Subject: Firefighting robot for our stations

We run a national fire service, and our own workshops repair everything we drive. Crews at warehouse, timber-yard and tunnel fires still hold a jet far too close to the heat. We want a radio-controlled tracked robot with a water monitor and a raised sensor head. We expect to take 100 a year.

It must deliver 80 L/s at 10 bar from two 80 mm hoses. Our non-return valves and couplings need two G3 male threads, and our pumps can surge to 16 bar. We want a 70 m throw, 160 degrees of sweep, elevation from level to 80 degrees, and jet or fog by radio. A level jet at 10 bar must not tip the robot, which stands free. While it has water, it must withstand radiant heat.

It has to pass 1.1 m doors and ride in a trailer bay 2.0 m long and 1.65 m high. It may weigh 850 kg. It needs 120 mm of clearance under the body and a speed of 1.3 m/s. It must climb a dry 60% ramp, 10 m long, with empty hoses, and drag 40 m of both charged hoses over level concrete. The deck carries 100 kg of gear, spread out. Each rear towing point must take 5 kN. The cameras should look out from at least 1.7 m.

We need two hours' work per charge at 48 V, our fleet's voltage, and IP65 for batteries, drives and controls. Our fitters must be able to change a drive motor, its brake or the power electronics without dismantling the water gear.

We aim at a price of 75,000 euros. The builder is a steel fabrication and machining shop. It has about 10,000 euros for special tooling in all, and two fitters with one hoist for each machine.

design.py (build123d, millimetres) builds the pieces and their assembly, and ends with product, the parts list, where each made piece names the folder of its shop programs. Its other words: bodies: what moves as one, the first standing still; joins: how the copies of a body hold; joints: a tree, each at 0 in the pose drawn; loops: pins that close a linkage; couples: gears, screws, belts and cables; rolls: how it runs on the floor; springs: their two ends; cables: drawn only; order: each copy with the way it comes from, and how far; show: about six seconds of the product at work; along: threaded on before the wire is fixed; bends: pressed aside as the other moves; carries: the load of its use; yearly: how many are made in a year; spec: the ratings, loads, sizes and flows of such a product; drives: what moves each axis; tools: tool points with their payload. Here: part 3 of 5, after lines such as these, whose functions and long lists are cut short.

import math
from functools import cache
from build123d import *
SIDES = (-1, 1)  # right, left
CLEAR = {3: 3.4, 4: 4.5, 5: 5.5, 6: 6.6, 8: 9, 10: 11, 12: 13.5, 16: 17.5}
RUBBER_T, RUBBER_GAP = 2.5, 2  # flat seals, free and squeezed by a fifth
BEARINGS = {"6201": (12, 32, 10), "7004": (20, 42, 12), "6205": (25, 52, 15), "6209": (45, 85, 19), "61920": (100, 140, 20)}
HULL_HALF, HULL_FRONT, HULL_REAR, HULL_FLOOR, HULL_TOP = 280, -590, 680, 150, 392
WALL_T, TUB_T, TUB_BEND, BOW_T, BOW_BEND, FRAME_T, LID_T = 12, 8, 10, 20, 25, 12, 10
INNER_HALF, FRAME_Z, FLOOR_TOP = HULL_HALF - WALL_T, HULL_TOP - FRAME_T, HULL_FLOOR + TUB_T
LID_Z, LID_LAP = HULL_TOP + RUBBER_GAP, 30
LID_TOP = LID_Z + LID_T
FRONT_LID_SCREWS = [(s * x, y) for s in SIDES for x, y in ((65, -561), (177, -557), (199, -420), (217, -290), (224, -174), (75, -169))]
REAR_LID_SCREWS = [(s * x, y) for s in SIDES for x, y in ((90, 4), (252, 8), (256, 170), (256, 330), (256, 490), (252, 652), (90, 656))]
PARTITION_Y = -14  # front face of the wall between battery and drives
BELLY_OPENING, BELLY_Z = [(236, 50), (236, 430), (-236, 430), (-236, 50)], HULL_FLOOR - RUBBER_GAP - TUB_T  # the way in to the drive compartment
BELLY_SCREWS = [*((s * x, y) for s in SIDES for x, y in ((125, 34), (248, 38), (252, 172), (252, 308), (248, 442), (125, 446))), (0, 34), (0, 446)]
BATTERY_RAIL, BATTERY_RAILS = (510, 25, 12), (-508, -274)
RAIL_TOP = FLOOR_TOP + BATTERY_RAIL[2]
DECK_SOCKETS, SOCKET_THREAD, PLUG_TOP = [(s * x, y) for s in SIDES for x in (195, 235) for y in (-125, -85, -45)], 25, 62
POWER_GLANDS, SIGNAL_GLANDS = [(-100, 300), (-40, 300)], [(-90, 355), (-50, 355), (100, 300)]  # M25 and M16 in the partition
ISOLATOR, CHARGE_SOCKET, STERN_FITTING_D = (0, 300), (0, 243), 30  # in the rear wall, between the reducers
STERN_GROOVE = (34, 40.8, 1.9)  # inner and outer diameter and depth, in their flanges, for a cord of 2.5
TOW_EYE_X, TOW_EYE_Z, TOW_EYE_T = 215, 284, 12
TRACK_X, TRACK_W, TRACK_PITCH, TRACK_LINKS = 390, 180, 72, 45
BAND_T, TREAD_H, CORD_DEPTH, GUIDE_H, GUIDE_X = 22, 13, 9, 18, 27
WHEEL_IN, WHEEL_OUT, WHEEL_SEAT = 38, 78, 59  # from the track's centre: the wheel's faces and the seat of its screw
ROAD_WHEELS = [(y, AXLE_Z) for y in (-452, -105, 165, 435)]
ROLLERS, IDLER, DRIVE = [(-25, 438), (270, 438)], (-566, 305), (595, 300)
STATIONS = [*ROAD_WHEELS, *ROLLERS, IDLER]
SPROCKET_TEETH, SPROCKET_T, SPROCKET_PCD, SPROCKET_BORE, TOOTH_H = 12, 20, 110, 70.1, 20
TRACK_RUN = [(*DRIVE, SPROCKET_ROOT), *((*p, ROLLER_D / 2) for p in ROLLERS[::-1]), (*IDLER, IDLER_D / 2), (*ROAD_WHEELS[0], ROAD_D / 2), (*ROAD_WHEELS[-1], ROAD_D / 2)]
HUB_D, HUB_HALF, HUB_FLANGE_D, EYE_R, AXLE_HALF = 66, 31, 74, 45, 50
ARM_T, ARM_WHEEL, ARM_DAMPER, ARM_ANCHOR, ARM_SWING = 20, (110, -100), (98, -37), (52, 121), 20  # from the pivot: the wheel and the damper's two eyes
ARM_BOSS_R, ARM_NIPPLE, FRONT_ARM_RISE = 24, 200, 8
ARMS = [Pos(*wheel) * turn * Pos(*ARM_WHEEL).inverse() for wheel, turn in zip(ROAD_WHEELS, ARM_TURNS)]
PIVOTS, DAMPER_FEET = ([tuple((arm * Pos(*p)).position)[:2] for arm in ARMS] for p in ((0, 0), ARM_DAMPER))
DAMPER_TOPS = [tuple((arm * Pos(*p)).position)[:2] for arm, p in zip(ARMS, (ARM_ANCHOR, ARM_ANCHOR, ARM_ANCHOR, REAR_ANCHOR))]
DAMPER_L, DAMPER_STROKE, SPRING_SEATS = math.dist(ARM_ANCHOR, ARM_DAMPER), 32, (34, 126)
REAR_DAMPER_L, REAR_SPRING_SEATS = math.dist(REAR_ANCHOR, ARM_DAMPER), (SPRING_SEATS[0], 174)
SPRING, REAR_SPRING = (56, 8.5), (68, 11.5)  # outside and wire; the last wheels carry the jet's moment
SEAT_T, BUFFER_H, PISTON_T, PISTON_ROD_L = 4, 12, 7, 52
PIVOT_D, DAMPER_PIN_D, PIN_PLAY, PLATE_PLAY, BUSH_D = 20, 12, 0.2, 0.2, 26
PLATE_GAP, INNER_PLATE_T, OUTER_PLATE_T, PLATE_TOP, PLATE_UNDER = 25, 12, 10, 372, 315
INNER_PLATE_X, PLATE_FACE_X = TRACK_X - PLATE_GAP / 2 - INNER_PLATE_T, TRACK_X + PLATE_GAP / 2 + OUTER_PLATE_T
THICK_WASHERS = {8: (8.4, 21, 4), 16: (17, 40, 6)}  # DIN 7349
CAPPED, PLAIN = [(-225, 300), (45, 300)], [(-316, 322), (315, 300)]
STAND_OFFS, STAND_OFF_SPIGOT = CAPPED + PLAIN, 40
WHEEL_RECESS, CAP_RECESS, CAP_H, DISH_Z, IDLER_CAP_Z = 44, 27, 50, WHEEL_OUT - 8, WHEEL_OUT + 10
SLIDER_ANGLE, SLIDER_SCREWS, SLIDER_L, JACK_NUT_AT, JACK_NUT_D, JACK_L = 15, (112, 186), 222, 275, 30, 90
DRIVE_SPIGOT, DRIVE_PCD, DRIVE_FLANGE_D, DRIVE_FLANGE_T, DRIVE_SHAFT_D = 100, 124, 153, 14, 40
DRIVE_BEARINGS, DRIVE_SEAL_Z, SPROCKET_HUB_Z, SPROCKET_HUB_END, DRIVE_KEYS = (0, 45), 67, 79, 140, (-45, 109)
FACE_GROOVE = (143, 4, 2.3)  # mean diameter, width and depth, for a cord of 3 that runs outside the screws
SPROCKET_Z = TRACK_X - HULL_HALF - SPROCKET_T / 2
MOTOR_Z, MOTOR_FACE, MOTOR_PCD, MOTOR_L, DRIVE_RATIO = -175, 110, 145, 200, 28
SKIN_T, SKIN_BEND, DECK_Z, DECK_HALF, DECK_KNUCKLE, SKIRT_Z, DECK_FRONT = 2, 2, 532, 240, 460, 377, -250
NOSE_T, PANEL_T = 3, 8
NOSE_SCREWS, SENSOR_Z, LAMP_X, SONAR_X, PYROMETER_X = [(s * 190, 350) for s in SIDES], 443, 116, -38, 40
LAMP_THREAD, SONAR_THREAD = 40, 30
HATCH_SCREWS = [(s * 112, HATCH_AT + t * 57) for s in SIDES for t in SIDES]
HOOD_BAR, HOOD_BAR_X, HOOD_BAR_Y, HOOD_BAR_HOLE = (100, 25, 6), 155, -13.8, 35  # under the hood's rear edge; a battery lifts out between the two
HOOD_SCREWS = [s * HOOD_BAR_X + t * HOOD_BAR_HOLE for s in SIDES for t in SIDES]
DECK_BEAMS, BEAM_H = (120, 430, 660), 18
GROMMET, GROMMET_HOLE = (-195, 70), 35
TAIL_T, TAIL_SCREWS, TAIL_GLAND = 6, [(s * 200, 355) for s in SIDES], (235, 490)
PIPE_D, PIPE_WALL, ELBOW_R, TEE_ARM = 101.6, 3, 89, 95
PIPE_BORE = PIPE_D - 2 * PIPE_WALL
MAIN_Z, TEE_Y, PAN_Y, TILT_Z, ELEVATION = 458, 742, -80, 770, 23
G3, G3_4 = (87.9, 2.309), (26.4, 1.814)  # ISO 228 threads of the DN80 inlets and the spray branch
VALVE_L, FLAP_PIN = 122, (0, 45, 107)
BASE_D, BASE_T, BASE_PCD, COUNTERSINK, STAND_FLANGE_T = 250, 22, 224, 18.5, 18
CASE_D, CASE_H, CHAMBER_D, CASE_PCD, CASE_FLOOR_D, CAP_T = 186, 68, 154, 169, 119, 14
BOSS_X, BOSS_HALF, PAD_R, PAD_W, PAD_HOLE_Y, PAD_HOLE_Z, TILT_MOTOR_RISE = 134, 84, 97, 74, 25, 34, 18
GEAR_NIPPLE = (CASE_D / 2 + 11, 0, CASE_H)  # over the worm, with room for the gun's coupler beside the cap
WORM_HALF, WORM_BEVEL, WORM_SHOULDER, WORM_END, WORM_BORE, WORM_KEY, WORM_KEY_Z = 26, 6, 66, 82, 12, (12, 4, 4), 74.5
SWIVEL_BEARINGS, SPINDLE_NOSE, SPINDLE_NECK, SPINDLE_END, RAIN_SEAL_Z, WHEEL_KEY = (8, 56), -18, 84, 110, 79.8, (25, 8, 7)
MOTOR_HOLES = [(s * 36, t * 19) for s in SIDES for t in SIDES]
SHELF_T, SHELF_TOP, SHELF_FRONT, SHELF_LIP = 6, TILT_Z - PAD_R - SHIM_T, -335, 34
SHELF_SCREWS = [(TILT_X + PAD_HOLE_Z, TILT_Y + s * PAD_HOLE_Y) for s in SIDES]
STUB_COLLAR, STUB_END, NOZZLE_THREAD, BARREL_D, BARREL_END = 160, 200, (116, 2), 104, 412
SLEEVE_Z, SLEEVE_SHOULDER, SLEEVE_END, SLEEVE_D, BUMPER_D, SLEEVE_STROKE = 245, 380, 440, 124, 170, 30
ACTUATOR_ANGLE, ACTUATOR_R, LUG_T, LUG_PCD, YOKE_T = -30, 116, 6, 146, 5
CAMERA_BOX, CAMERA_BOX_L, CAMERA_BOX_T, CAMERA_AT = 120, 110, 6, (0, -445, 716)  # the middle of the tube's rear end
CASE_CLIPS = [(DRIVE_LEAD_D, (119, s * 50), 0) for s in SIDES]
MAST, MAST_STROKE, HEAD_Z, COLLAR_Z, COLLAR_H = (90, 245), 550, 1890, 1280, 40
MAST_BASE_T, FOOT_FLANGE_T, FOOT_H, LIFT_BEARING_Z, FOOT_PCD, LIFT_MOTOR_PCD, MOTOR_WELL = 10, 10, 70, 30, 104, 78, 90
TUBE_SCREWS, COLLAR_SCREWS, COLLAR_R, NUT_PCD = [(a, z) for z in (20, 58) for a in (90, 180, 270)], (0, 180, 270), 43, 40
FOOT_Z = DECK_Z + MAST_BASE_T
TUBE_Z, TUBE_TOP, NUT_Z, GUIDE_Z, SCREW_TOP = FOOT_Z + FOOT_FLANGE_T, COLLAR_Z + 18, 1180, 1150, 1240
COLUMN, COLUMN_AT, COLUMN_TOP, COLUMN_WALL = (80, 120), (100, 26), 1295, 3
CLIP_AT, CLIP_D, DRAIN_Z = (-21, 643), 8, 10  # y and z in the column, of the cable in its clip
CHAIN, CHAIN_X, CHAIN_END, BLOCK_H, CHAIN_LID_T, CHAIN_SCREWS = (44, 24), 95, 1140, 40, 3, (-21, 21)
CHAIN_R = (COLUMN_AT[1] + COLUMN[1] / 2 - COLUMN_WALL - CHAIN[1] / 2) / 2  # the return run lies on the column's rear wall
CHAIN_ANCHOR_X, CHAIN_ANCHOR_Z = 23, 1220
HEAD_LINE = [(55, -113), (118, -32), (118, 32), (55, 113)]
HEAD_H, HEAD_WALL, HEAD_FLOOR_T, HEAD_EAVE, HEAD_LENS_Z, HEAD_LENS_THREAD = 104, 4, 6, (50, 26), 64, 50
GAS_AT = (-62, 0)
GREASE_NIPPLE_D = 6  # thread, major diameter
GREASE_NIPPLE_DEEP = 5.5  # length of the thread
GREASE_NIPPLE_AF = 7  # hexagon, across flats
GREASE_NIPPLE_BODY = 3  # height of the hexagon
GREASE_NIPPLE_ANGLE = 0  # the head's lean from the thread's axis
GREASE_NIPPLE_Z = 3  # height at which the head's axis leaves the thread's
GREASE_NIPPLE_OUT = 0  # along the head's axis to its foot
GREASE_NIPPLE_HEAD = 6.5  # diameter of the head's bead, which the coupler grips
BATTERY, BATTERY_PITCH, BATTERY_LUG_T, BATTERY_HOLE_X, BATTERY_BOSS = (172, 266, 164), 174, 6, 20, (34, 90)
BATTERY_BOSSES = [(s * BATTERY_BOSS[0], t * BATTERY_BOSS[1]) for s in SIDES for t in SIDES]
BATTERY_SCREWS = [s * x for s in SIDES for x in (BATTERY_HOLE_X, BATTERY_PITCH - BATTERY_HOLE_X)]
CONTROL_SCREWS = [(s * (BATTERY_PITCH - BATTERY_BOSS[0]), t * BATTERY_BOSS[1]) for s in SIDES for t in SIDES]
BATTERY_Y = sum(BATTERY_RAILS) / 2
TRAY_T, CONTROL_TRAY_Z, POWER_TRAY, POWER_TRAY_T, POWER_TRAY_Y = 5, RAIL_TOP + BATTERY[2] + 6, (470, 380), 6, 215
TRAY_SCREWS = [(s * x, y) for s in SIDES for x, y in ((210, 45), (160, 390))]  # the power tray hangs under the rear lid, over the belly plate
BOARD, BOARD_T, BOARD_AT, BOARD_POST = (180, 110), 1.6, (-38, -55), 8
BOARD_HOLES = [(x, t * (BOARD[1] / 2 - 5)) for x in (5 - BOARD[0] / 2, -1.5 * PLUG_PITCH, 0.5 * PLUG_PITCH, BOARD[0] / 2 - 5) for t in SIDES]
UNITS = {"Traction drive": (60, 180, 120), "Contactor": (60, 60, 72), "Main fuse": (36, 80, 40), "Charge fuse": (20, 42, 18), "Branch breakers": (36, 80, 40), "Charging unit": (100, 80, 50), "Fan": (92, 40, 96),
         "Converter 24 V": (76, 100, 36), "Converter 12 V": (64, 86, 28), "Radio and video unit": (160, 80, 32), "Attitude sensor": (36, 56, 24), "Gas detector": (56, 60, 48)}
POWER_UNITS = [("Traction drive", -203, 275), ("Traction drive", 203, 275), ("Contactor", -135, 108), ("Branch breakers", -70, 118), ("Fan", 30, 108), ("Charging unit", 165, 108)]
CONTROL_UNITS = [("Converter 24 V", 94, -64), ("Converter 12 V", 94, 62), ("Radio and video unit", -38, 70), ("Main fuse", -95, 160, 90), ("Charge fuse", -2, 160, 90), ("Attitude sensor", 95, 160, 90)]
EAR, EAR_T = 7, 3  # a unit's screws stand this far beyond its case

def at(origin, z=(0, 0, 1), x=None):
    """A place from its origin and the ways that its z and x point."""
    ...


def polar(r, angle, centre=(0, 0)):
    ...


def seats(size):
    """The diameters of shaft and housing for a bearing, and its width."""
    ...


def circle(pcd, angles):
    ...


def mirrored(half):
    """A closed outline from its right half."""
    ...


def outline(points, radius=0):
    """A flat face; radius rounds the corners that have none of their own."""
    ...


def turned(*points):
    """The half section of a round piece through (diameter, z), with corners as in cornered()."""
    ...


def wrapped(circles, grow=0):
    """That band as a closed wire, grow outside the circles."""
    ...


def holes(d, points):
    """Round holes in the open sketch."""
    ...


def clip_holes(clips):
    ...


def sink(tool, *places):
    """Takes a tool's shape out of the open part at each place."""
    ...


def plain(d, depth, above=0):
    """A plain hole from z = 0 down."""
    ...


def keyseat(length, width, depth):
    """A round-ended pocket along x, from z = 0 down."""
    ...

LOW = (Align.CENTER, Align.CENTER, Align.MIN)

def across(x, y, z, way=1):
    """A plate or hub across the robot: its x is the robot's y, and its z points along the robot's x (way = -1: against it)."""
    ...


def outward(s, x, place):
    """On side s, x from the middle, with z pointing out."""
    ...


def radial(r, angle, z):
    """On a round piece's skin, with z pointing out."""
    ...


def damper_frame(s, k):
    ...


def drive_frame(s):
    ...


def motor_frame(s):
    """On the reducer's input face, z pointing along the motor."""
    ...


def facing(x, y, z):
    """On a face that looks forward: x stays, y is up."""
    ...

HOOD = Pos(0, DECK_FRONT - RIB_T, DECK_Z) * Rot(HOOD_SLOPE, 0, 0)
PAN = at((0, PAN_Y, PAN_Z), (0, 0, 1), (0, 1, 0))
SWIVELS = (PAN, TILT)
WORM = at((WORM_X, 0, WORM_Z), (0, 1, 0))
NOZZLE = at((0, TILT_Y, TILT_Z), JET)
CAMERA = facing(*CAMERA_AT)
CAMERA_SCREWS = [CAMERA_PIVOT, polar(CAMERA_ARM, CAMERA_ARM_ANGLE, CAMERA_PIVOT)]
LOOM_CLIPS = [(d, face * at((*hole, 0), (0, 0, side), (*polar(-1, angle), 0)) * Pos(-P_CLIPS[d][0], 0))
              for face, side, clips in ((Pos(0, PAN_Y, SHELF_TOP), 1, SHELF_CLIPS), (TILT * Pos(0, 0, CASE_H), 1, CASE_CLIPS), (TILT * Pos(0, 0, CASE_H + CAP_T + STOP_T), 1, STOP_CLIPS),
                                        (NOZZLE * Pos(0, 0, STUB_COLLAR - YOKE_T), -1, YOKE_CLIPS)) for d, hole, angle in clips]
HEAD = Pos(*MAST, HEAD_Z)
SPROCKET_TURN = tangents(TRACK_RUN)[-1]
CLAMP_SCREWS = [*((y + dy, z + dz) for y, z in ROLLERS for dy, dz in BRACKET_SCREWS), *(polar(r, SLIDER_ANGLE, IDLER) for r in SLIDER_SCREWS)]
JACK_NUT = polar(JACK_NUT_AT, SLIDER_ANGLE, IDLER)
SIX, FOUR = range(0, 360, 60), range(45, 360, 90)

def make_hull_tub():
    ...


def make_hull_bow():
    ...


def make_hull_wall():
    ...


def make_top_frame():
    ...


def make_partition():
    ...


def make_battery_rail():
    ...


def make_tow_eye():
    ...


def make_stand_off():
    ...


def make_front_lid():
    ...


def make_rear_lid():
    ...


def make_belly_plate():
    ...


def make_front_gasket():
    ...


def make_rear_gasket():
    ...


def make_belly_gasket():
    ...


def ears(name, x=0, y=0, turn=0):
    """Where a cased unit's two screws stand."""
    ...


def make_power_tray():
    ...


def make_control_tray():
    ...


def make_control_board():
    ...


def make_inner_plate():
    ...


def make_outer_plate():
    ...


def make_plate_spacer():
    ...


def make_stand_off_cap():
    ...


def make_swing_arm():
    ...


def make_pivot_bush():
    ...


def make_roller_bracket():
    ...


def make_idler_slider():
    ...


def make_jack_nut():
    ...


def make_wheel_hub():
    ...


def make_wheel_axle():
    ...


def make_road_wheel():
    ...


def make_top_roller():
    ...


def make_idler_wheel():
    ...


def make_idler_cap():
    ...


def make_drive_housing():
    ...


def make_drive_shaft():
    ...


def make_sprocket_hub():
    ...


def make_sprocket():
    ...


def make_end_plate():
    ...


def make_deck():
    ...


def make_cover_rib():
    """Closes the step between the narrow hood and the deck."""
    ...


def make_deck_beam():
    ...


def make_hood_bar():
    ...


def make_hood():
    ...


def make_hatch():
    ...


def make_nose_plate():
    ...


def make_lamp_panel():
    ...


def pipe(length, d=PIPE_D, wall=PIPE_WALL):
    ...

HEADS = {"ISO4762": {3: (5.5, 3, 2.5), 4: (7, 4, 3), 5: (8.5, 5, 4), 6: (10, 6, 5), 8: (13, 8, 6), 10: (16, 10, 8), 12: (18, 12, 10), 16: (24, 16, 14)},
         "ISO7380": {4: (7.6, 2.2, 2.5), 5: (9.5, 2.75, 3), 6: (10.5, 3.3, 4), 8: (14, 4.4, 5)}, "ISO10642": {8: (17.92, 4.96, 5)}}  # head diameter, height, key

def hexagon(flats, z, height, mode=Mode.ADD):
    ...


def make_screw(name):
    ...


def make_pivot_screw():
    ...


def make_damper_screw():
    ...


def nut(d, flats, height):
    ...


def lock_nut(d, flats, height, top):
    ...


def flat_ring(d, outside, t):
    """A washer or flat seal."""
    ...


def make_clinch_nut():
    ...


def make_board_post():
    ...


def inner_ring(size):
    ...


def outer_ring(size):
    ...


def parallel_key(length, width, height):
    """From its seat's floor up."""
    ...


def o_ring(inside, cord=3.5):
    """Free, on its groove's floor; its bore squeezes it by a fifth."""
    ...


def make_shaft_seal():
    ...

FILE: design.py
def make_track():
    """Rubber band on steel cores: a window for the sprocket, two guide lugs and a pair of tread blocks at each pitch."""
    cords, half, skin = wrapped(TRACK_RUN, CORD_DEPTH), TRACK_W / 2, BAND_T - CORD_DEPTH

    def link(k):
        """x along the band, y across it, z out."""
        along = cords.tangent_at(k / TRACK_LINKS)
        return at(cords.position_at(k / TRACK_LINKS), (along.Y, -along.X, 0), along)

    with BuildPart() as core:
        for s in SIDES:
            plan = outline([(-22, s * 17), (22, s * 17), (22, s * 55), (10, s * half), (-26, s * half), (-22, s * 55)])
            extrude(Pos(0, 0, 4) * plan, skin + TREAD_H - 4, dir=(0, 0, 1))
        extrude(Plane.YZ * outline(mirrored([(half, 0), (half, skin + 5), (half - 22, skin + TREAD_H)])), 40, both=True, mode=Mode.INTERSECT)
        with Locations((0, 0, 4)):
            Box(24, 36, skin + 3, align=LOW)
    guides = [extrude(Plane.XZ.offset(s * GUIDE_X) * outline(mirrored([(15, 0), (15, -CORD_DEPTH), (7, -CORD_DEPTH - GUIDE_H)])), 8, both=True) for s in SIDES]
    with BuildPart() as track:
        extrude(Face(wrapped(TRACK_RUN, BAND_T), [wrapped(TRACK_RUN)]), half, both=True)
        with Locations(*(link(k + 0.5) for k in range(TRACK_LINKS))):
            add([core.part, *guides])
        with Locations(*(link(k) for k in range(TRACK_LINKS))):
            Box(42, SPROCKET_T + 8, 2 * BAND_T, mode=Mode.SUBTRACT)
        with Locations((0, -5)):
            Box(2000, 10, 2 * TRACK_W, mode=Mode.SUBTRACT)  # the tread lies flat on the floor
    return track.part


def make_damper_body(coil, wire, seat, rod_seat):
    """From its upper eye at z = 0 toward the rod; the eye's pin lies along x. At full stroke it has squeezed the bump stop to half its height."""
    guide, end, spigot = rod_seat - PISTON_ROD_L, rod_seat - SEAT_T - BUFFER_H / 2 - DAMPER_STROKE, coil - 2 * wire - 1
    with BuildPart() as body:
        revolve(turned((0, 8), (18, 8), (18, 22), (24, 26), (24, seat - SEAT_T), (coil + 2, seat - SEAT_T), (coil + 2, seat), (spigot, seat), (spigot, seat + SEAT_T), (28, seat + SEAT_T),
                       (28, end, -1), (12.1, end), (12.1, guide), (22.1, guide), (22.1, 32), (0, 32)), Axis.Z)
        Cylinder(13, PLATE_GAP - 0.4, rotation=(0, 90, 0))
        Cylinder(DAMPER_PIN_D / 2 + 0.04, PLATE_GAP, rotation=(0, 90, 0), mode=Mode.SUBTRACT)
    return body.part


def make_damper_rod(coil, wire, seat, eye):
    piston, width, spigot = seat - PISTON_ROD_L, PLATE_GAP + OUTER_PLATE_T, coil - 2 * wire - 1
    with BuildPart() as rod:
        revolve(turned((0, piston - PISTON_T), (22, piston - PISTON_T), (22, piston), (12, piston), (12, seat - SEAT_T), (spigot, seat - SEAT_T), (spigot, seat), (coil, seat), (coil, seat + SEAT_T, -2), (0, seat + SEAT_T)), Axis.Z)
        with BuildSketch(Plane.YZ):
            add(outline([(-12, seat + SEAT_T), (12, seat + SEAT_T), (12, eye + 12, 11.5), (-12, eye + 12, 11.5)]))
            holes(DAMPER_PIN_D + 0.05, [(0, eye)])
        extrude(amount=width / 2, both=True)
        with Locations((0, 0, seat + 11)):
            Box(ARM_T + 0.6, 30, 60, align=LOW, mode=Mode.SUBTRACT)
    return rod.part


def make_bump_stop():
    with BuildPart() as buffer:  # on the damper's rod
        revolve(turned((12, 0), (30, 0), (24, -BUFFER_H, 2), (12, -BUFFER_H)), Axis.Z)
    return buffer.part


def make_grease_nipple_nipple():
    lean = math.radians(GREASE_NIPPLE_ANGLE)
    along = (math.sin(lean), 0, math.cos(lean))
    with BuildPart() as nipple:
        Cylinder(GREASE_NIPPLE_D / 2, GREASE_NIPPLE_DEEP, align=(Align.CENTER, Align.CENTER, Align.MAX))
        chamfer(nipple.edges().group_by(Axis.Z)[0], 0.6)
        with BuildSketch():
            RegularPolygon(GREASE_NIPPLE_AF / 2, 6, major_radius=False, rotation=30)  # a flat faces +x
        extrude(amount=GREASE_NIPPLE_BODY)
        with BuildSketch(Plane(origin=(0, 0, GREASE_NIPPLE_Z), x_dir=(along[2], 0, -along[0]), z_dir=(0, -1, 0))):  # half the head
            f = GREASE_NIPPLE_OUT
            Polygon((0, 0), (3, 0), (3, f), (2.45, f + 1.4), (2.45, f + 2.8), (GREASE_NIPPLE_HEAD / 2, f + 3.8), (GREASE_NIPPLE_HEAD / 2, f + 4.9), (1.6, f + 7.5), (0, f + 7.5), align=None)
        revolve(axis=Axis((0, 0, GREASE_NIPPLE_Z), along))
        with Locations(Plane(origin=(0, 0, GREASE_NIPPLE_Z), x_dir=(along[2], 0, -along[0]), z_dir=along).offset(GREASE_NIPPLE_OUT + 7.5)):
            Cylinder(1, 1, mode=Mode.SUBTRACT)
            with Locations((0, 0, -0.9)):
                Sphere(0.9)  # the ball that closes it
        with Locations((0, 0, -GREASE_NIPPLE_DEEP)):
            Cylinder(1.25, GREASE_NIPPLE_DEEP + GREASE_NIPPLE_Z, align=(Align.CENTER, Align.CENTER, Align.MIN), mode=Mode.SUBTRACT)
    return nipple.part


def cover_cap(d, high):
    """Pushed into a recess whose mouth lies at z = 0, which squeezes its thin skirt by 0.3."""
    with BuildPart() as cap:
        revolve(turned((d - 2.4, -7), (d + 0.3, -7, -0.6), (d + 0.3, 0), (d + 4, 0), (d + 4, 1.2), (d - 2, 1.2), (d - 8, high), (0, high), (0, high - 1.2), (d - 9, high - 1.2), (d - 2.4, -0.2)), Axis.Z)
    return cap.part


def make_reducer_case():
    """Right-angle planetary gearbox, in the drive's frame; its input faces -x."""
    with BuildPart() as case:
        revolve(turned((0, MOTOR_Z + 60), (126, MOTOR_Z + 60), (140, MOTOR_Z + 72), (140, -WALL_T), (84.9, -WALL_T), (84.9, -0.1, -0.5), (76, -0.1), (76, -6), (0, -6)), Axis.Z)
        with BuildSketch(Plane.YZ.offset(65)):
            with Locations((0, MOTOR_Z)):
                RectangleRounded(130, 130, 12)
        extrude(amount=-65 - MOTOR_FACE)
        revolve(turned((0, 0), (65.1, 0), (65.1, -90), (110, -90), (110, MOTOR_Z + 68), (30.1, MOTOR_Z + 68), (30.1, MOTOR_Z), (0, MOTOR_Z)), Axis.Z, mode=Mode.SUBTRACT)
        motor = across(-MOTOR_FACE, 0, MOTOR_Z, -1)
        for d, start, end in ((110.05, 0, 6), (44.1, 7.9, 66), (30.4, 0, MOTOR_FACE + 12)):
            sink(plain(d, end - start), motor * Pos(0, 0, -start))
        sink(plain(10, 20), *((*p, -WALL_T) for p in circle(DRIVE_PCD, SIX)))
        sink(plain(8, 16), *(motor * Pos(*p) for p in circle(MOTOR_PCD, FOUR)))
    return case.part


def make_reducer_output():
    with BuildPart() as output:
        revolve(turned((0, MOTOR_Z + 16), (30, MOTOR_Z + 16), (30, MOTOR_Z + 68.1), (108, MOTOR_Z + 68.1), (108, -90.1), (65, -90.1), (65, -7), (DRIVE_SHAFT_D, -7, -1), (DRIVE_SHAFT_D, -80), (0, -80)), Axis.Z)
        with Locations((0, 0, -78)):
            Box(DRIVE_SHAFT_D / 2 + 3.3, 12, 75, align=(Align.MIN, Align.CENTER, Align.MIN), mode=Mode.SUBTRACT)
    return output.part


def make_reducer_input():
    """In the motor's frame, with a keyed bore."""
    with BuildPart() as shaft:
        revolve(turned((0, -MOTOR_FACE - 11.9), (30, -MOTOR_FACE - 11.9), (30, -65.9), (44, -65.9), (44, -8), (22, -8, -0.5), (22, -58), (0, -58)), Axis.Z)
        with Locations((0, 0, -56)):
            Box(13.8, 6, 50, align=(Align.MIN, Align.CENTER, Align.MIN), mode=Mode.SUBTRACT)
    return shaft.part


def make_motor_stator():
    with BuildPart() as stator:
        with BuildSketch():
            RectangleRounded(130, 130, 12)
            holes(CLEAR[8], circle(MOTOR_PCD, FOUR))
        extrude(amount=14)
        revolve(turned((0, -5), (110, -5, -0.5), (110, 0), (126, 0), (126, MOTOR_L), (0, MOTOR_L)), Axis.Z)
        revolve(turned((0, -5), (25.1, -5), (25.1, 25), (71.4, 25), (71.4, MOTOR_L - 25), (20.1, MOTOR_L - 25), (20.1, MOTOR_L), (0, MOTOR_L)), Axis.Z, mode=Mode.SUBTRACT)
        with Locations((0, 70, MOTOR_L - 45)):
            Box(50, 20, 56)  # terminal box
    return stator.part


def make_motor_rotor():
    with BuildPart() as rotor:
        revolve(turned((0, -55), (22, -55, -1), (22, -7), (25, -7), (25, 25.1), (70, 25.1), (70, MOTOR_L - 25.1), (20, MOTOR_L - 25.1), (20, MOTOR_L + 12), (96, MOTOR_L + 12), (96, MOTOR_L + 20), (20, MOTOR_L + 20), (20, MOTOR_L + 62), (0, MOTOR_L + 62)), Axis.Z)
        with Locations((0, 0, -52)):
            Box(13.5, 6, 40, align=(Align.MIN, Align.CENTER, Align.MIN))
    return rotor.part


def make_motor_brake():
    with BuildPart() as brake:
        revolve(turned((22, MOTOR_L), (128, MOTOR_L), (128, MOTOR_L + 48, -2), (22, MOTOR_L + 48), (22, MOTOR_L + 20.3), (100, MOTOR_L + 20.3), (100, MOTOR_L + 11.7), (22, MOTOR_L + 11.7)), Axis.Z)
    return brake.part


def make_motor_encoder():
    with BuildPart() as encoder:
        revolve(turned((21, MOTOR_L + 48), (76, MOTOR_L + 48), (76, MOTOR_L + 74, 5), (0, MOTOR_L + 74), (0, MOTOR_L + 64), (21, MOTOR_L + 64)), Axis.Z)
    return encoder.part


def make_gearmotor():
    """From its flange at z = 0; the spigot holds the worm's bearing."""
    with BuildPart() as case:
        with BuildSketch():
            RectangleRounded(84, 50, 6)
            holes(CLEAR[5], MOTOR_HOLES)
        extrude(amount=8)
        revolve(turned((0, 0), (36, 0), (36, -5.9), (41.9, -5.9, -0.5), (41.9, 0), (50, 0), (50, 16), (62, 20), (62, 62), (66, 62), (66, 70), (72, 74), (72, 162, 5), (0, 162)), Axis.Z)
        revolve(turned((0, 0), (16.1, 0), (16.1, 20), (40.1, 20), (40.1, 50), (0, 50)), Axis.Z, mode=Mode.SUBTRACT)
    return case.part


def make_gearmotor_shaft():
    d, end = WORM_BORE - 0.05, WORM_SHOULDER - BOSS_HALF
    with BuildPart() as shaft:
        revolve(turned((0, end), (d, end, -0.5), (d, 0), (16, 0), (16, 20.1), (40, 20.1), (40, 49.9), (0, 49.9)), Axis.Z)
        sink(keyseat(*WORM_KEY[:2], 2.5), at((WORM_BORE / 2, 0, WORM_KEY_Z - BOSS_HALF), (1, 0, 0), (0, 0, 1)))  # DIN 6885
    return shaft.part


def make_home_switch():
    with BuildPart() as switch:
        revolve(turned((0, -16), (12, -16), (12, 22), (7, 22), (7, 28), (0, 28)), Axis.Z)
        hexagon(17, 0, 4)
    return switch.part


def bend_fitting(angle):
    """From z = 0 up, turning toward +x."""
    with BuildPart() as fitting:
        with BuildSketch():
            Circle(PIPE_D / 2)
            Circle(PIPE_BORE / 2, mode=Mode.SUBTRACT)
        revolve(axis=Axis((ELBOW_R, 0, 0), (0, 1, 0)), revolution_arc=angle)
    return fitting.part


def make_tee():
    with BuildPart() as tee:
        for d, mode in ((PIPE_D, Mode.ADD), (PIPE_BORE, Mode.SUBTRACT)):
            Cylinder(d / 2, 2 * TEE_ARM, rotation=(0, 90, 0), mode=mode)
            Cylinder(d / 2 - 0.01, TEE_ARM, rotation=(90, 0, 0), align=LOW, mode=mode)
    return tee.part


def make_check_valve():
    """From the stub's shoulder outward; y is up."""
    seat = VALVE_L - 10
    with BuildPart() as valve:
        revolve(turned((G3[0], 0), (112, 0, -2), (112, 22), (126, 28), (126, seat - 2), (112, seat + 4), (112, VALVE_L), (G3[0], VALVE_L), (G3[0], VALVE_L + 20, -1.5), (76, VALVE_L + 20), (76, seat), (106, seat), (106, 32),
                       (76, 28), (76, 26), (G3[0], 26)), Axis.Z)
        with Locations(FLAP_PIN):
            Cylinder(2.5, 64, rotation=(0, 90, 0))
            with Locations((-19, 0), (19, 0)):
                Cylinder(4.5, 13.6, rotation=(0, 90, 0))
    return valve.part


def make_check_flap():
    seat = VALVE_L - 10
    with BuildPart() as flap:
        revolve(turned((0, seat - 4), (80, seat - 4), (80, seat), (0, seat)), Axis.Z)
        with Locations(FLAP_PIN):
            Cylinder(4.8, 24, rotation=(0, 90, 0))
            with Locations((0, -5, 2)):
                Box(24, 10, 4)
            Cylinder(2.6, 24, rotation=(0, 90, 0), mode=Mode.SUBTRACT)
    return flap.part


def make_hose_coupling():
    with BuildPart() as coupling:
        revolve(turned((G3[0], 0), (104, 0, -2), (104, 22), (126, 26), (126, 52, -3), (76, 52), (76, 22), (G3[0], 22)), Axis.Z)
        with PolarLocations(52, 2):
            with Locations((0, 0, 52)):
                Box(12, 30, 14, align=LOW)  # the claws
    return coupling.part


def ball_valve(shut):
    """With its oval ring handle on -x."""
    with BuildPart() as valve:
        revolve(turned((0, 0), (34, 0), (34, 14), (44, 22), (44, 42), (34, 50), (34, 64), (0, 64)), Axis.Z)
        hexagon(34, 0, 12)
        hexagon(34, 52, 12)
        with Locations(across(-18, 0, 32, -1)):
            Cylinder(8, 24, align=LOW)
        with BuildSketch(Plane(across(-42, 0, 32, -1) * Rot(0, 0, 90 * shut))):
            SlotOverall(56, 44, rotation=90)
            SlotOverall(44, 32, rotation=90, mode=Mode.SUBTRACT)
            Rectangle(16, 46)
        extrude(amount=6)
        revolve(turned((0, 0), (G3_4[0], 0), (G3_4[0], 15), (19, 15), (19, 49), (G3_4[0], 49), (G3_4[0], 64), (0, 64)), Axis.Z, mode=Mode.SUBTRACT)
        if shut:
            with Locations((0, 0, 32)):
                Sphere(16)
    return valve.part


def make_pressure_transmitter():
    with BuildPart() as body:
        revolve(turned((0, 0), (30, 0), (30, 52, -2), (14, 52), (14, 62), (0, 62)), Axis.Z)
        hexagon(32, 0, 18)
        revolve(turned((0, 0), (G3_4[0], 0), (G3_4[0], 15), (18, 15), (18, 18), (0, 18)), Axis.Z, mode=Mode.SUBTRACT)
    return body.part


def make_actuator():
    """From its rear face at z = 0."""
    with BuildPart() as case:
        revolve(turned((0, 0), (52, 0, -2), (52, 120, -3), (40, 120), (40, 190, -2), (16.1, 190), (16.1, 110), (24.1, 110), (24.1, 72), (0, 72)), Axis.Z)
        sink(plain(6, 14), *(at((0, s * 16, 0), (0, 0, -1)) for s in SIDES))
    return case.part


def make_actuator_rod():
    end = SLEEVE_SHOULDER - LUG_T - STUB_COLLAR
    with BuildPart() as rod:
        revolve(turned((0, 72), (24, 72), (24, 110 - SLEEVE_STROKE), (16, 110 - SLEEVE_STROKE), (16, end), (8, end), (8, end - 18), (0, end - 18)), Axis.Z)
    return rod.part


def lens_unit(bezel, proud, lens, barrel, depth):
    """A lamp, sensor or camera whose bezel seats at z = 0; its glass lies in the recess."""
    with BuildPart() as unit:
        revolve(turned((0, -depth), (barrel, -depth, -1), (barrel, 0), (bezel, 0), (bezel, proud, -1.5), (lens + 4, proud), (lens, proud - 2), (lens, proud - 5), (0, proud - 5)), Axis.Z)
    return unit.part


def lens_glass(proud, lens):
    with BuildPart() as glass:
        revolve(turned((0, proud - 5), (lens, proud - 5), (lens, proud - 2.5), (0.6 * lens, proud - 1), (0, proud - 0.5)), Axis.Z)
    return glass.part


LENSES = {"Lamp": (56, 8, 30, LAMP_THREAD, 46), "Obstacle sensor": (37, 6, 14, SONAR_THREAD, 50), "Pyrometer": (42, 20, 30, SONAR_THREAD, 50), "Head camera": (64, 16, 44, HEAD_LENS_THREAD, 62),
          "Jet camera": (88, 12, 56, 76, CAMERA_BOX_L + CAMERA_BOX_T - 1)}


def make_jet_camera():
    depth = LENSES["Jet camera"][-1]
    with BuildPart() as camera:
        add(lens_unit(*LENSES["Jet camera"]))
        sink(plain(5, 12), *(at((s * 26, 0, -depth), (0, 0, -1)) for s in SIDES))
    return camera.part


def make_lift_motor():
    """Hangs from its flange at z = 0."""
    with BuildPart() as case:
        revolve(turned((0, -128), (56, -128, 4), (56, -6), (88, -6), (88, 0), (27.9, 0), (27.9, 4), (20.1, 4), (20.1, -10), (36.1, -10), (36.1, -34), (0, -34)), Axis.Z)
        sink(plain(CLEAR[5], 6), *circle(LIFT_MOTOR_PCD, range(0, 360, 90)))
    return case.part


def make_lift_motor_shaft():
    with BuildPart() as shaft:
        revolve(turned((0, -33.9), (36, -33.9), (36, -10.1), (20, -10.1), (20, 24), (0, 24)), Axis.Z)
        with Locations((0, 0, 11)):
            Box(6.1, 20, 13, align=LOW, mode=Mode.SUBTRACT)
    return shaft.part


def make_lead_screw():
    """Tr16 x 4, sold with its end turned, grooved and flatted; from the mast foot's underside."""
    (seat, _, width), end, z = seats("6201"), BEARINGS["6201"][0], LIFT_BEARING_Z
    with BuildPart() as screw:
        revolve(turned((0, 12), (end, 12, -0.5), (end, z - 1.1), (11.5, z - 1.1), (11.5, z), (seat, z), (seat, z + width), (16, z + width), (16, SCREW_TOP - FOOT_Z, -2), (0, SCREW_TOP - FOOT_Z)), Axis.Z)
        with Locations(*((s * 8, 0, 12) for s in SIDES)):
            Box(10, 20, 13, align=LOW, mode=Mode.SUBTRACT)
    return screw.part


def make_lead_nut():
    with BuildPart() as body:
        revolve(turned((16.1, -8), (52, -8), (52, 0), (28, 0), (28, 25, -0.5), (16.1, 25)), Axis.Z)
        sink(plain(CLEAR[5], 8), *circle(NUT_PCD, FOUR))
    return body.part


def make_cable_chain():
    """The run that hangs from the head."""
    length = HEAD_Z - BLOCK_H - CHAIN_LID_T - CHAIN_END
    with BuildPart() as chain:
        with BuildSketch():
            RectangleRounded(*CHAIN, 2)
        extrude(amount=-length)
        with Locations((0, 0, -1.5)):
            Box(CHAIN[0], 56, 3)
        with Locations(*((0, s * CHAIN[1] / 2, -z) for s in SIDES for z in range(30, length - 10, 30))):
            Box(CHAIN[0] - 10, 10, 14, mode=Mode.SUBTRACT)
        Box(CHAIN[0] - 10, CHAIN[1] - 7, 2 * length, mode=Mode.SUBTRACT)
        sink(plain(CLEAR[6], 3), *((0, y) for y in CHAIN_SCREWS))
    return chain.part


def make_chain_return():
    """The same chain's bend, return run and fixed end bracket, from the foot of the hanging run."""
    top = CHAIN_ANCHOR_Z - CHAIN_END
    with BuildPart() as chain:
        with BuildSketch() as link:
            RectangleRounded(*CHAIN, 2)
            Rectangle(CHAIN[0] - 10, CHAIN[1] - 7, mode=Mode.SUBTRACT)
        revolve(axis=Axis((0, CHAIN_R, 0), (1, 0, 0)), revolution_arc=180)
        extrude(Pos(0, 2 * CHAIN_R) * link.sketch, top + 10)
        with Locations(*((s * CHAIN_ANCHOR_X, 2 * CHAIN_R, top) for s in SIDES)):
            Box(11, CHAIN[1], 20)
        sink(plain(5, 12), *(at((s * CHAIN_ANCHOR_X, 2 * CHAIN_R + CHAIN[1] / 2, top), (0, 1, 0)) for s in SIDES))
    return chain.part


def cased_unit(name):
    """An electrical unit on a foot with two screw ears."""
    width, length, height = UNITS[name]
    with BuildPart() as unit:
        with BuildSketch():
            RectangleRounded(min(width, 40), length + 4 * EAR, 4)
            holes(CLEAR[5], ears(name))
        extrude(amount=EAR_T)
        with BuildSketch():
            RectangleRounded(width, length, width / 2 - 1 if name == "Contactor" else 4)
        extrude(amount=height)
        if name == "Fan":
            with BuildSketch(Plane.XZ):
                with Locations((0, height - width / 2)):
                    Circle(43)
                    Circle(17, mode=Mode.SUBTRACT)
                    with PolarLocations(30, 7):
                        Rectangle(34, 9, rotation=25, mode=Mode.SUBTRACT)
            extrude(amount=length / 2, both=True, mode=Mode.SUBTRACT)
        elif name.startswith(("Traction", "Converter", "Charging")):
            with Locations(*((x, 0, height) for x in range(12 - width // 2, width // 2 - 8, 9))):
                Box(4, length - 24, 12, mode=Mode.SUBTRACT)  # cooling fins
    return unit.part


def make_battery():
    """One of three modules, with a niche for its screws in each end and a sunk handle on top."""
    ends = [y - BATTERY_Y for y in BATTERY_RAILS]
    with BuildPart() as battery:
        with BuildSketch():
            RectangleRounded(*BATTERY[:2], 6)
        extrude(amount=BATTERY[2])
        with Locations(*((0, s * BATTERY[1] / 2, BATTERY_LUG_T) for s in SIDES)):
            Box(2 * BATTERY_HOLE_X + 18, 50, BATTERY[2], align=LOW, mode=Mode.SUBTRACT)
        with Locations((0, 0, BATTERY[2])):
            Box(60, 100, 50, mode=Mode.SUBTRACT)
            Box(16, 100, 4, align=(Align.CENTER, Align.CENTER, Align.MAX))
        with Locations(*((*p, BATTERY[2]) for p in BATTERY_BOSSES)):
            Cylinder(8, 6, align=LOW)
        sink(plain(CLEAR[8], BATTERY_LUG_T), *((s * BATTERY_HOLE_X, y, BATTERY_LUG_T) for s in SIDES for y in ends))
        sink(plain(6, 12), *((*p, BATTERY[2] + 6) for p in BATTERY_BOSSES))
    return battery.part


def make_deck_socket():
    with BuildPart() as socket:
        revolve(turned((0, -FRAME_T), (SOCKET_THREAD, -FRAME_T, -1), (SOCKET_THREAD, 0), (23, 0), (23, 22, -1), (0, 22)), Axis.Z)
        hexagon(27, 0, 6)
    return socket.part


def make_deck_plug():
    with BuildPart() as body:
        revolve(turned((23, 12), (26, 12, -0.5), (26, 32, -1), (22, 32), (22, 52), (16, PLUG_TOP), (0, PLUG_TOP), (0, 22), (23, 22)), Axis.Z)
    return body.part


def gland(d, flats, high, bore, thread_length=6):
    with BuildPart() as body:
        revolve(turned((0, -thread_length), (d, -thread_length, -0.7), (d, 0), (0.96 * flats, 0), (0.96 * flats, high, 0.2 * flats), (0, high)), Axis.Z)
        hexagon(flats, 0, 0.64 * high)
        sink(plain(bore, thread_length, high), (0, 0))
    return body.part


def make_grommet():
    lip, bore = 2.2, 28
    with BuildPart() as grommet:
        revolve(turned((bore, -SKIN_T - lip, 0.44), (GROMMET_HOLE - 1, -SKIN_T - lip), (GROMMET_HOLE + 3, -SKIN_T), (GROMMET_HOLE, -SKIN_T), (GROMMET_HOLE, 0), (42, 0, 0.88), (42, lip, 0.88), (bore, lip, 0.44)), Axis.Z)
    return grommet.part


def make_stop_button():
    with BuildPart() as body:
        revolve(turned((0, -47), (21, -47), (21, -13), (22, -13), (22, 0), (29.5, 0), (29.5, 11, 1.2), (0, 11)), Axis.Z)
    return body.part


def make_stop_mushroom():
    with BuildPart() as head:
        revolve(turned((0, 11), (18, 11), (18, 20), (40, 20, 1.5), (40, 39, 9), (0, 39)), Axis.Z)
    return head.part


def make_aerial():
    with BuildPart() as aerial:
        revolve(turned((0, -16), (16, -16, -1), (16, 0), (28, 0), (28, 14), (16, 40), (12, 120), (5, 128), (5, 440), (9, 444), (9, 490), (5, 494), (3, 945), (0, 946)), Axis.Z)
    return aerial.part


def sealed_neck(length):
    """The half section of a stern fitting's neck, and of the O-ring groove under its flange."""
    inner, outer, deep = STERN_GROOVE
    return [(0, -length), (STERN_FITTING_D, -length, -1), (STERN_FITTING_D, 0), (inner, 0), (inner, deep), (outer, deep), (outer, 0)]


def make_isolator():
    with BuildPart() as switch:
        revolve(turned(*sealed_neck(48), (52, 0), (52, 12, -3), (20, 12), (20, 20), (0, 20)), Axis.Z)
        with Locations((0, 0, 26)):
            Box(56, 12, 14)
    return switch.part


def make_charge_socket():
    with BuildPart() as socket:
        revolve(turned(*sealed_neck(36), (44, 0), (44, 5), (38, 5), (38, 26, -3), (0, 26)), Axis.Z)
    return socket.part


SCREWS = {"Lid screw": "ISO4762 M10x25", "Belly screw": "ISO10642 M8x20", "Tray screw": "ISO4762 M8x14", "Battery screw": "ISO4762 M8x16", "Control tray screw": "ISO4762 M6x12", "Unit screw": "ISO4762 M5x8", "Board screw": "ISO4762 M3x6",
          "Plate screw": "ISO4762 M16x80", "Cap screw": "ISO4762 M16x90", "Clamp screw": "ISO4762 M12x50", "Wheel screw": "ISO4762 M12x30", "Idler screw": "ISO4762 M12x45",
          "Drive screw": "ISO4762 M10x45", "Motor screw": "ISO4762 M8x25", "Sprocket screw": "ISO4762 M10x35", "Shaft end screw": "ISO4762 M12x30", "Skirt screw": "ISO7380 M6x12", "Nose screw": "ISO7380 M8x12",
          "Hood screw": "ISO7380 M6x8", "Hatch screw": "ISO7380 M5x8", "Leg screw": "ISO4762 M10x20", "Tail screw": "ISO4762 M8x16", "Base screw": "ISO4762 M10x40", "Pan housing screw": "ISO10642 M8x35", "Tilt housing screw": "ISO4762 M8x35",
          "Bearing cap screw": "ISO4762 M8x25", "Worm end screw": "ISO4762 M5x16", "Shelf screw": "ISO4762 M8x25", "Spider screw": "ISO4762 M10x30 A2", "Baffle screw": "ISO4762 M10x40 A2", "Fog ring screw": "ISO7380 M4x10 A2",
          "Actuator screw": "ISO4762 M6x16", "Rod end screw": "ISO4762 M8x20", "Camera box screw": "ISO7380 M6x16", "Camera screw": "ISO4762 M5x16", "Stand screw": "ISO4762 M8x16", "Mast base screw": "ISO4762 M8x20",
          "Foot screw": "ISO4762 M6x16", "Lift screw": "ISO4762 M5x16", "Mast tube screw": "ISO7380 M5x12", "Collar screw": "ISO7380 M5x16", "Clip screw": "ISO7380 M5x12", "Stay screw": "ISO7380 M5x10",
          "Head screw": "ISO4762 M10x20", "Head shell screw": "ISO4762 M5x16", "Chain screw": "ISO4762 M6x55", "Chain anchor screw": "ISO7380 M5x12", "Stop plate screw": "ISO10642 M8x35", "Spray cap screw": "ISO7380 M6x12 A2",
          "Loom screw": "ISO7380 M5x8 A2"}
UP, DOWN, AHEAD, ASTERN = (0, 0, 1), (0, 0, -1), (0, -1, 0), (0, 1, 0)

if __name__ == "__main__":
    def each(piece, places):
        return [place * piece for place in places]

    def screws(name, places):
        return each(make_screw(SCREWS[name]), places)

    def flipped(x, y, z):
        return at((x, y, z), DOWN)

    def squeezed(seal, places):
        """A flat seal at its free thickness, in the middle of the gap that starts at each place."""
        return each(seal, [place * Pos(0, 0, (RUBBER_GAP - RUBBER_T) / 2) for place in places])

    def centred(points):
        """In the middle of each track."""
        return [across(s * TRACK_X, *p) for s in SIDES for p in points]

    def paired(points, x):
        """On both ends of each axle."""
        return [across(s * TRACK_X + t * x, *p, t) for s in SIDES for p in points for t in SIDES]

    def on_plates(points, proud=0):
        return [outward(s, PLATE_FACE_X + proud, p) for s in SIDES for p in points]

    def outer_ends(points, x):
        return [outward(s, TRACK_X + x, p) for s in SIDES for p in points]

    def clips_for(size):
        return [place for d, place in LOOM_CLIPS if d == size]

    def nose(x, y=HULL_FRONT - NOSE_T - PANEL_T):
        return facing(x, y, SENSOR_Z)

    arms = [across(s * TRACK_X, 0, 0) * arm for s in SIDES for arm in ARMS]
    dampers, rear_dampers = [damper_frame(s, k) for s in SIDES for k in range(len(PIVOTS) - 1)], [damper_frame(s, -1) for s in SIDES]
    drives, motors = [drive_frame(s) for s in SIDES], [motor_frame(s) for s in SIDES]
    shafts = [drive_frame(s) * Rot(0, 0, s * SPROCKET_TURN) for s in SIDES]
    wheel_bearings = paired(STATIONS, HUB_HALF - BEARINGS["6205"][2])
    drive_bearings = [d * Pos(0, 0, z) for d in drives for z in DRIVE_BEARINGS]
    swivel_bearings = [f * Pos(0, 0, z) for f in SWIVELS for z in SWIVEL_BEARINGS]
    worm_bearings = [f * WORM * at((0, 0, t * WORM_SHOULDER), (0, 0, t)) for f in SWIVELS for t in SIDES]
    gearmotors = [f * WORM * Pos(0, 0, BOSS_HALF) for f in SWIVELS]
    power_z, control = LID_Z - POWER_TRAY_T, Pos(0, BATTERY_Y, CONTROL_TRAY_Z + TRAY_T)
    board = control * Pos(*BOARD_AT, BOARD_POST)
    units = {}
    for name, place in [*((n, flipped(x, y, power_z)) for n, x, y in POWER_UNITS), *((n, control * Pos(x, y) * Rot(0, 0, sum(turn))) for n, x, y, *turn in CONTROL_UNITS), ("Gas detector", HEAD * Pos(*GAS_AT, HEAD_FLOOR_T))]:
        units.setdefault(name, []).append(place)
    lamps, sensors = [nose(s * LAMP_X) for s in SIDES], (SONAR_X, PYROMETER_X)
    actuator = NOZZLE * Pos(*polar(ACTUATOR_R, ACTUATOR_ANGLE), STUB_COLLAR) * Rot(0, 0, ACTUATOR_ANGLE)
    jet_camera = CAMERA * Pos(0, 0, CAMERA_BOX_L + CAMERA_BOX_T)
    foot, collar, lift_nut = Pos(*MAST, FOOT_Z), Pos(*MAST, COLLAR_Z), Pos(*MAST, NUT_Z)
    head_cameras = [HEAD * at((0, s * HEAD_LINE[-1][1], HEAD_FLOOR_T + HEAD_LENS_Z), (0, s, 0)) for s in SIDES]
    chain, chain_end = HEAD * Pos(CHAIN_X, 0, -BLOCK_H - CHAIN_LID_T), Pos(MAST[0] + CHAIN_X, MAST[1], CHAIN_END)
    glands = [*(at((x, PARTITION_Y + TUB_T, z), ASTERN) for x, z in SIGNAL_GLANDS), foot * flipped(*COLUMN_AT, -MAST_BASE_T), HEAD * Pos(CHAIN_X, 0, HEAD_FLOOR_T), at((TAIL_GLAND[0], HULL_REAR + TAIL_T, TAIL_GLAND[1]), ASTERN)]
    clip = foot * Pos(*COLUMN_AT) * at((COLUMN[0] / 2 - COLUMN_WALL, *CLIP_AT), (-1, 0, 0), ASTERN)
    lift_bearing, legs = foot * Pos(0, 0, LIFT_BEARING_Z), [Pos(0, PAN_Y, HULL_TOP) * Rot(0, 0, a) for a in (180, 0)]
    drive_screws = [d * Pos(*p, DRIVE_FLANGE_T) for d in drives for p in circle(DRIVE_PCD, SIX)]

    sunk = (COUNTERSINK - HEADS["ISO10642"][8][0]) / 2
    shelf_screws, cheek_screws = [flipped(*p, SHELF_TOP - SHELF_T) for p in SHELF_SCREWS], [across(-CAMERA_BOX / 2 - YOKE_T, *p, -1) for p in CAMERA_SCREWS]
    blanked = [PAN * Pos(*p, CASE_H) for p in clip_holes(CASE_CLIPS)]  # screws keep the rain out of the pan housing's spare holes
    stern = [at((x, HULL_REAR, z), ASTERN) for x, z in (ISOLATOR, CHARGE_SOCKET)]

    assembly = Compound(children=[
        make_hull_tub(),  # Hull tub
        make_hull_bow(),  # Hull bow
        *each(make_hull_wall(), [across(x, 0, 0) for x in (-HULL_HALF, INNER_HALF)]),  # Hull wall
        Pos(0, 0, FRAME_Z) * make_top_frame(),  # Top frame
        facing(0, PARTITION_Y + TUB_T, 0) * make_partition(),  # Partition
        *each(make_battery_rail(), [Pos(0, y, FLOOR_TOP) for y in BATTERY_RAILS]),  # Battery rail
        *each(make_tow_eye(), [across(s * TOW_EYE_X - TOW_EYE_T / 2, HULL_REAR, TOW_EYE_Z) for s in SIDES]),  # Tow eye
        *each(make_stand_off(), [outward(s, HULL_HALF, p) for s in SIDES for p in STAND_OFFS]),  # Stand-off
        *squeezed(make_front_gasket(), [Pos(0, 0, HULL_TOP)]),  # Front gasket
        *squeezed(make_rear_gasket(), [Pos(0, 0, HULL_TOP)]),  # Rear gasket
        *squeezed(make_belly_gasket(), [Pos(0, 0, BELLY_Z + TUB_T)]),  # Belly gasket
        *each(flat_ring(10.5, 20, RUBBER_GAP), [*(Pos(*p, HULL_TOP) for p in (*FRONT_LID_SCREWS, *REAR_LID_SCREWS)), *(Pos(*p, BELLY_Z + TUB_T) for p in BELLY_SCREWS)]),  # Lid washer
        Pos(0, 0, BELLY_Z) * make_belly_plate(),  # Belly plate
        *screws("Belly screw", [flipped(*p, BELLY_Z + sunk) for p in BELLY_SCREWS]),  # Belly screw
        Pos(0, 0, LID_Z) * make_front_lid(),  # Front lid
        Pos(0, 0, LID_Z) * make_rear_lid(),  # Rear lid
        *screws("Lid screw", [Pos(*p, LID_TOP) for p in (*FRONT_LID_SCREWS, *REAR_LID_SCREWS)]),  # Lid screw
        *each(make_deck_socket(), [Pos(*p, HULL_TOP) for p in DECK_SOCKETS]),  # Deck socket
        *each(make_deck_plug(), [Pos(*p, HULL_TOP) for p in DECK_SOCKETS]),  # Deck plug
        *each(gland(16, 18, 21, 9), glands),  # Cable gland
        *each(gland(25, 27, 27, 17), [at((x, PARTITION_Y + TUB_T, z), ASTERN) for x, z in POWER_GLANDS]),  # Power gland

        Pos(0, 0, power_z) * make_power_tray(),  # Power tray
        *screws("Tray screw", [flipped(*p, power_z) for p in TRAY_SCREWS]),  # Tray screw
        *each(make_battery(), [Pos(k * BATTERY_PITCH, BATTERY_Y, RAIL_TOP) for k in (*SIDES, 0)]),  # Battery
        *screws("Battery screw", [Pos(x, y, RAIL_TOP + BATTERY_LUG_T) for x in BATTERY_SCREWS for y in BATTERY_RAILS]),  # Battery screw
        control * Pos(0, 0, -TRAY_T) * make_control_tray(),  # Control tray
        *screws("Control tray screw", [control * Pos(*p) for p in CONTROL_SCREWS]),  # Control tray screw
        *each(make_board_post(), [board * Pos(*p, -BOARD_POST) for p in BOARD_HOLES]),  # Board post
        board * make_control_board(),  # Control board
        *screws("Board screw", [board * Pos(*p, BOARD_T) for p in BOARD_HOLES]),  # Board screw
        *each(cased_unit("Traction drive"), units["Traction drive"]),  # Traction drive
        *each(cased_unit("Contactor"), units["Contactor"]),  # Contactor
        *each(cased_unit("Main fuse"), units["Main fuse"]),  # Main fuse
        *each(cased_unit("Charge fuse"), units["Charge fuse"]),  # Charge fuse
        *each(cased_unit("Branch breakers"), units["Branch breakers"]),  # Branch breakers
        *each(cased_unit("Fan"), units["Fan"]),  # Fan
        *each(cased_unit("Charging unit"), units["Charging unit"]),  # Charging unit
        *each(cased_unit("Converter 24 V"), units["Converter 24 V"]),  # Converter 24 V
        *each(cased_unit("Converter 12 V"), units["Converter 12 V"]),  # Converter 12 V
        *each(cased_unit("Radio and video unit"), units["Radio and video unit"]),  # Radio and video unit
        *each(cased_unit("Attitude sensor"), units["Attitude sensor"]),  # Attitude sensor
        *each(cased_unit("Gas detector"), units["Gas detector"]),  # Gas detector
        *screws("Unit screw", [place * Pos(*p, EAR_T) for name, places in units.items() for place in places for p in ears(name)]),  # Unit screw
        stern[0] * make_isolator(),  # Isolator switch
        stern[1] * make_charge_socket(),  # Charging socket
        *each(o_ring(STERN_GROOVE[0], 2.5), [p * Pos(0, 0, STERN_GROOVE[2] - 1.25) for p in stern]),  # Stern O-ring
        *each(nut(STERN_FITTING_D, 36, 6), [*(p * flipped(0, 0, -TUB_T) for p in stern), *(nose(x, HULL_FRONT) * flipped(0, 0, 0) for x in sensors)]),  # Panel nut

        *each(make_inner_plate(), [across(s * (INNER_PLATE_X + INNER_PLATE_T / 2) - INNER_PLATE_T / 2, 0, 0) for s in SIDES]),  # Inner side plate
        *each(make_outer_plate(), [across(s * (PLATE_FACE_X - OUTER_PLATE_T / 2) - OUTER_PLATE_T / 2, 0, 0) for s in SIDES]),  # Outer side plate
        *each(make_plate_spacer(), outer_ends(STAND_OFFS, -PLATE_GAP / 2)),  # Plate spacer
        *each(make_stand_off_cap(), on_plates(CAPPED)),  # Stand-off cap
        *screws("Cap screw", on_plates(CAPPED, 10)),  # Cap screw
        *each(flat_ring(*THICK_WASHERS[16]), on_plates(PLAIN)),  # Plate washer
        *screws("Plate screw", on_plates(PLAIN, THICK_WASHERS[16][2])),  # Plate screw
        *each(make_swing_arm(), arms),  # Swing arm
        *each(make_grease_nipple_nipple(), [*(arm * radial(ARM_BOSS_R, ARM_NIPPLE, 0) for arm in arms), *(f * Pos(GEAR_NIPPLE) for f in SWIVELS)]),  # Grease nipple
        *each(make_pivot_bush(), paired(PIVOTS, ARM_T / 2)),  # Pivot bush
        *each(make_pivot_screw(), on_plates(PIVOTS)),  # Pivot screw
        *each(nut(16, 24, 8), [across(s * INNER_PLATE_X, *p, -s) for s in SIDES for p in PIVOTS]),  # Pivot nut
        *each(make_damper_body(*SPRING, *SPRING_SEATS), dampers),  # Damper body
        *each(make_damper_rod(*SPRING, SPRING_SEATS[1], DAMPER_L), dampers),  # Damper rod
        *each(make_bump_stop(), [d * Pos(0, 0, SPRING_SEATS[1] - SEAT_T) for d in dampers]),  # Bump stop
        *each(pipe(SPRING_SEATS[1] - SPRING_SEATS[0], *SPRING), [d * Pos(0, 0, SPRING_SEATS[0]) for d in dampers]),  # Suspension spring
        *each(make_damper_body(*REAR_SPRING, *REAR_SPRING_SEATS), rear_dampers),  # Rear damper body
        *each(make_damper_rod(*REAR_SPRING, REAR_SPRING_SEATS[1], REAR_DAMPER_L), rear_dampers),  # Rear damper rod
        *each(make_bump_stop(), [d * Pos(0, 0, REAR_SPRING_SEATS[1] - SEAT_T) for d in rear_dampers]),  # Rear bump stop
        *each(pipe(REAR_SPRING_SEATS[1] - REAR_SPRING_SEATS[0], *REAR_SPRING), [d * Pos(0, 0, REAR_SPRING_SEATS[0]) for d in rear_dampers]),  # Rear suspension spring
        *each(make_damper_screw(), [*on_plates(DAMPER_TOPS), *on_plates(DAMPER_FEET, -OUTER_PLATE_T / 2)]),  # Damper screw
        *each(lock_nut(10, 16, 8.4, 11.4), [across(s * (TRACK_X - (PLATE_GAP + OUTER_PLATE_T) / 2), *p, -s) for s in SIDES for p in DAMPER_FEET]),  # Damper nut
        *each(make_roller_bracket(), centred(ROLLERS)),  # Roller bracket
        *each(make_idler_slider(), [p * Rot(0, 0, SLIDER_ANGLE) for p in centred([IDLER])]),  # Idler slider
        *screws("Clamp screw", on_plates(CLAMP_SCREWS)),  # Clamp screw
        *each(make_jack_nut(), [p * Rot(0, 0, SLIDER_ANGLE) for p in centred([JACK_NUT])]),  # Jack nut
        *each(make_screw(f"ISO4762 M16x{JACK_L}"), [p * radial(SLIDER_L + JACK_L, SLIDER_ANGLE, 0) for p in centred([IDLER])]),  # Jack screw
        *each(make_wheel_hub(), centred(STATIONS)),  # Wheel hub
        *each(make_wheel_axle(), centred(STATIONS)),  # Wheel axle
        *each(inner_ring("6205"), wheel_bearings),  # Wheel bearing inner
        *each(outer_ring("6205"), wheel_bearings),  # Wheel bearing outer
        *each(make_road_wheel(), paired(ROAD_WHEELS, 0)),  # Road wheel
        *each(make_top_roller(), paired(ROLLERS, 0)),  # Top roller
        *each(make_idler_wheel(), paired([IDLER], 0)),  # Idler wheel
        *each(make_idler_cap(), paired([IDLER], 0)),  # Idler cap
        *screws("Wheel screw", paired([*ROAD_WHEELS, *ROLLERS], WHEEL_SEAT)),  # Wheel screw
        *screws("Idler screw", paired([IDLER], WHEEL_SEAT + 15)),  # Idler screw
        *each(cover_cap(WHEEL_RECESS, 4), outer_ends([*ROAD_WHEELS, *ROLLERS], DISH_Z)),  # Hub cover
        *each(cover_cap(CAP_RECESS, 2), [*paired([IDLER], IDLER_CAP_Z), *on_plates(CAPPED, CAP_H)]),  # Cap cover
        *each(make_track(), centred([(0, 0)])),  # Track

        *each(make_drive_housing(), drives),  # Drive housing
        *each(o_ring(FACE_GROOVE[0] - 3, 3), [d * Pos(0, 0, FACE_GROOVE[2] - 1.5) for d in drives]),  # Housing O-ring
        *each(flat_ring(10.7, 16, 1.5), drive_screws),  # Bonded seal
        *screws("Drive screw", [p * Pos(0, 0, 1.5) for p in drive_screws]),  # Drive screw
        *each(make_drive_shaft(), shafts),  # Drive shaft
        *each(inner_ring("6209"), drive_bearings),  # Drive bearing inner
        *each(outer_ring("6209"), drive_bearings),  # Drive bearing outer
        *each(make_shaft_seal(), [d * flipped(0, 0, DRIVE_SEAL_Z + 8) for d in drives]),  # Shaft seal
        *each(parallel_key(50, 12, 8), [d * at((DRIVE_SHAFT_D / 2 - 5, 0, z), (1, 0, 0), UP) for d in shafts for z in DRIVE_KEYS]),  # Drive key
        *each(make_sprocket_hub(), shafts),  # Sprocket hub
        *each(make_sprocket(), [d * Pos(0, 0, SPROCKET_Z) for d in shafts]),  # Sprocket
        *screws("Sprocket screw", [d * Pos(*p, SPROCKET_Z + SPROCKET_T) for d in shafts for p in circle(SPROCKET_PCD, SIX)]),  # Sprocket screw
        *each(make_end_plate(), [d * Pos(0, 0, SPROCKET_HUB_END) for d in shafts]),  # End plate
        *screws("Shaft end screw", [d * Pos(0, 0, SPROCKET_HUB_END + 10) for d in shafts]),  # Shaft end screw
        *each(make_reducer_case(), drives),  # Reducer case
        *each(make_reducer_output(), shafts),  # Reducer output
        *each(make_reducer_input(), motors),  # Reducer input
        *each(make_motor_stator(), motors),  # Track motor stator
        *each(make_motor_rotor(), motors),  # Track motor rotor
        *each(make_motor_brake(), motors),  # Track motor brake
        *each(make_motor_encoder(), motors),  # Track motor encoder
        *screws("Motor screw", [m * Pos(*p, 14) for m in motors for p in circle(MOTOR_PCD, FOUR)]),  # Motor screw

        make_deck(),  # Deck
        facing(0, DECK_FRONT, 0) * make_cover_rib(),  # Cover rib
        *each(make_deck_beam(), [facing(0, y, 0) for y in DECK_BEAMS]),  # Deck beam
        *each(make_hood_bar(), [HOOD * Pos(s * HOOD_BAR_X, HOOD_BAR_Y, -SKIN_T - HOOD_BAR[2]) for s in SIDES]),  # Hood bar
        HOOD * make_hood(),  # Hood
        *screws("Hood screw", [HOOD * Pos(x, HOOD_BAR_Y) for x in HOOD_SCREWS]),  # Hood screw
        HOOD * make_hatch(),  # Hatch
        *each(make_clinch_nut(), [HOOD * flipped(*p, -SKIN_T) for p in HATCH_SCREWS]),  # Clinch nut
        *screws("Hatch screw", [HOOD * Pos(*p, SKIN_T) for p in HATCH_SCREWS]),  # Hatch screw
        facing(0, HULL_FRONT, 0) * make_nose_plate(),  # Nose plate
        facing(0, HULL_FRONT - NOSE_T, 0) * make_lamp_panel(),  # Lamp panel
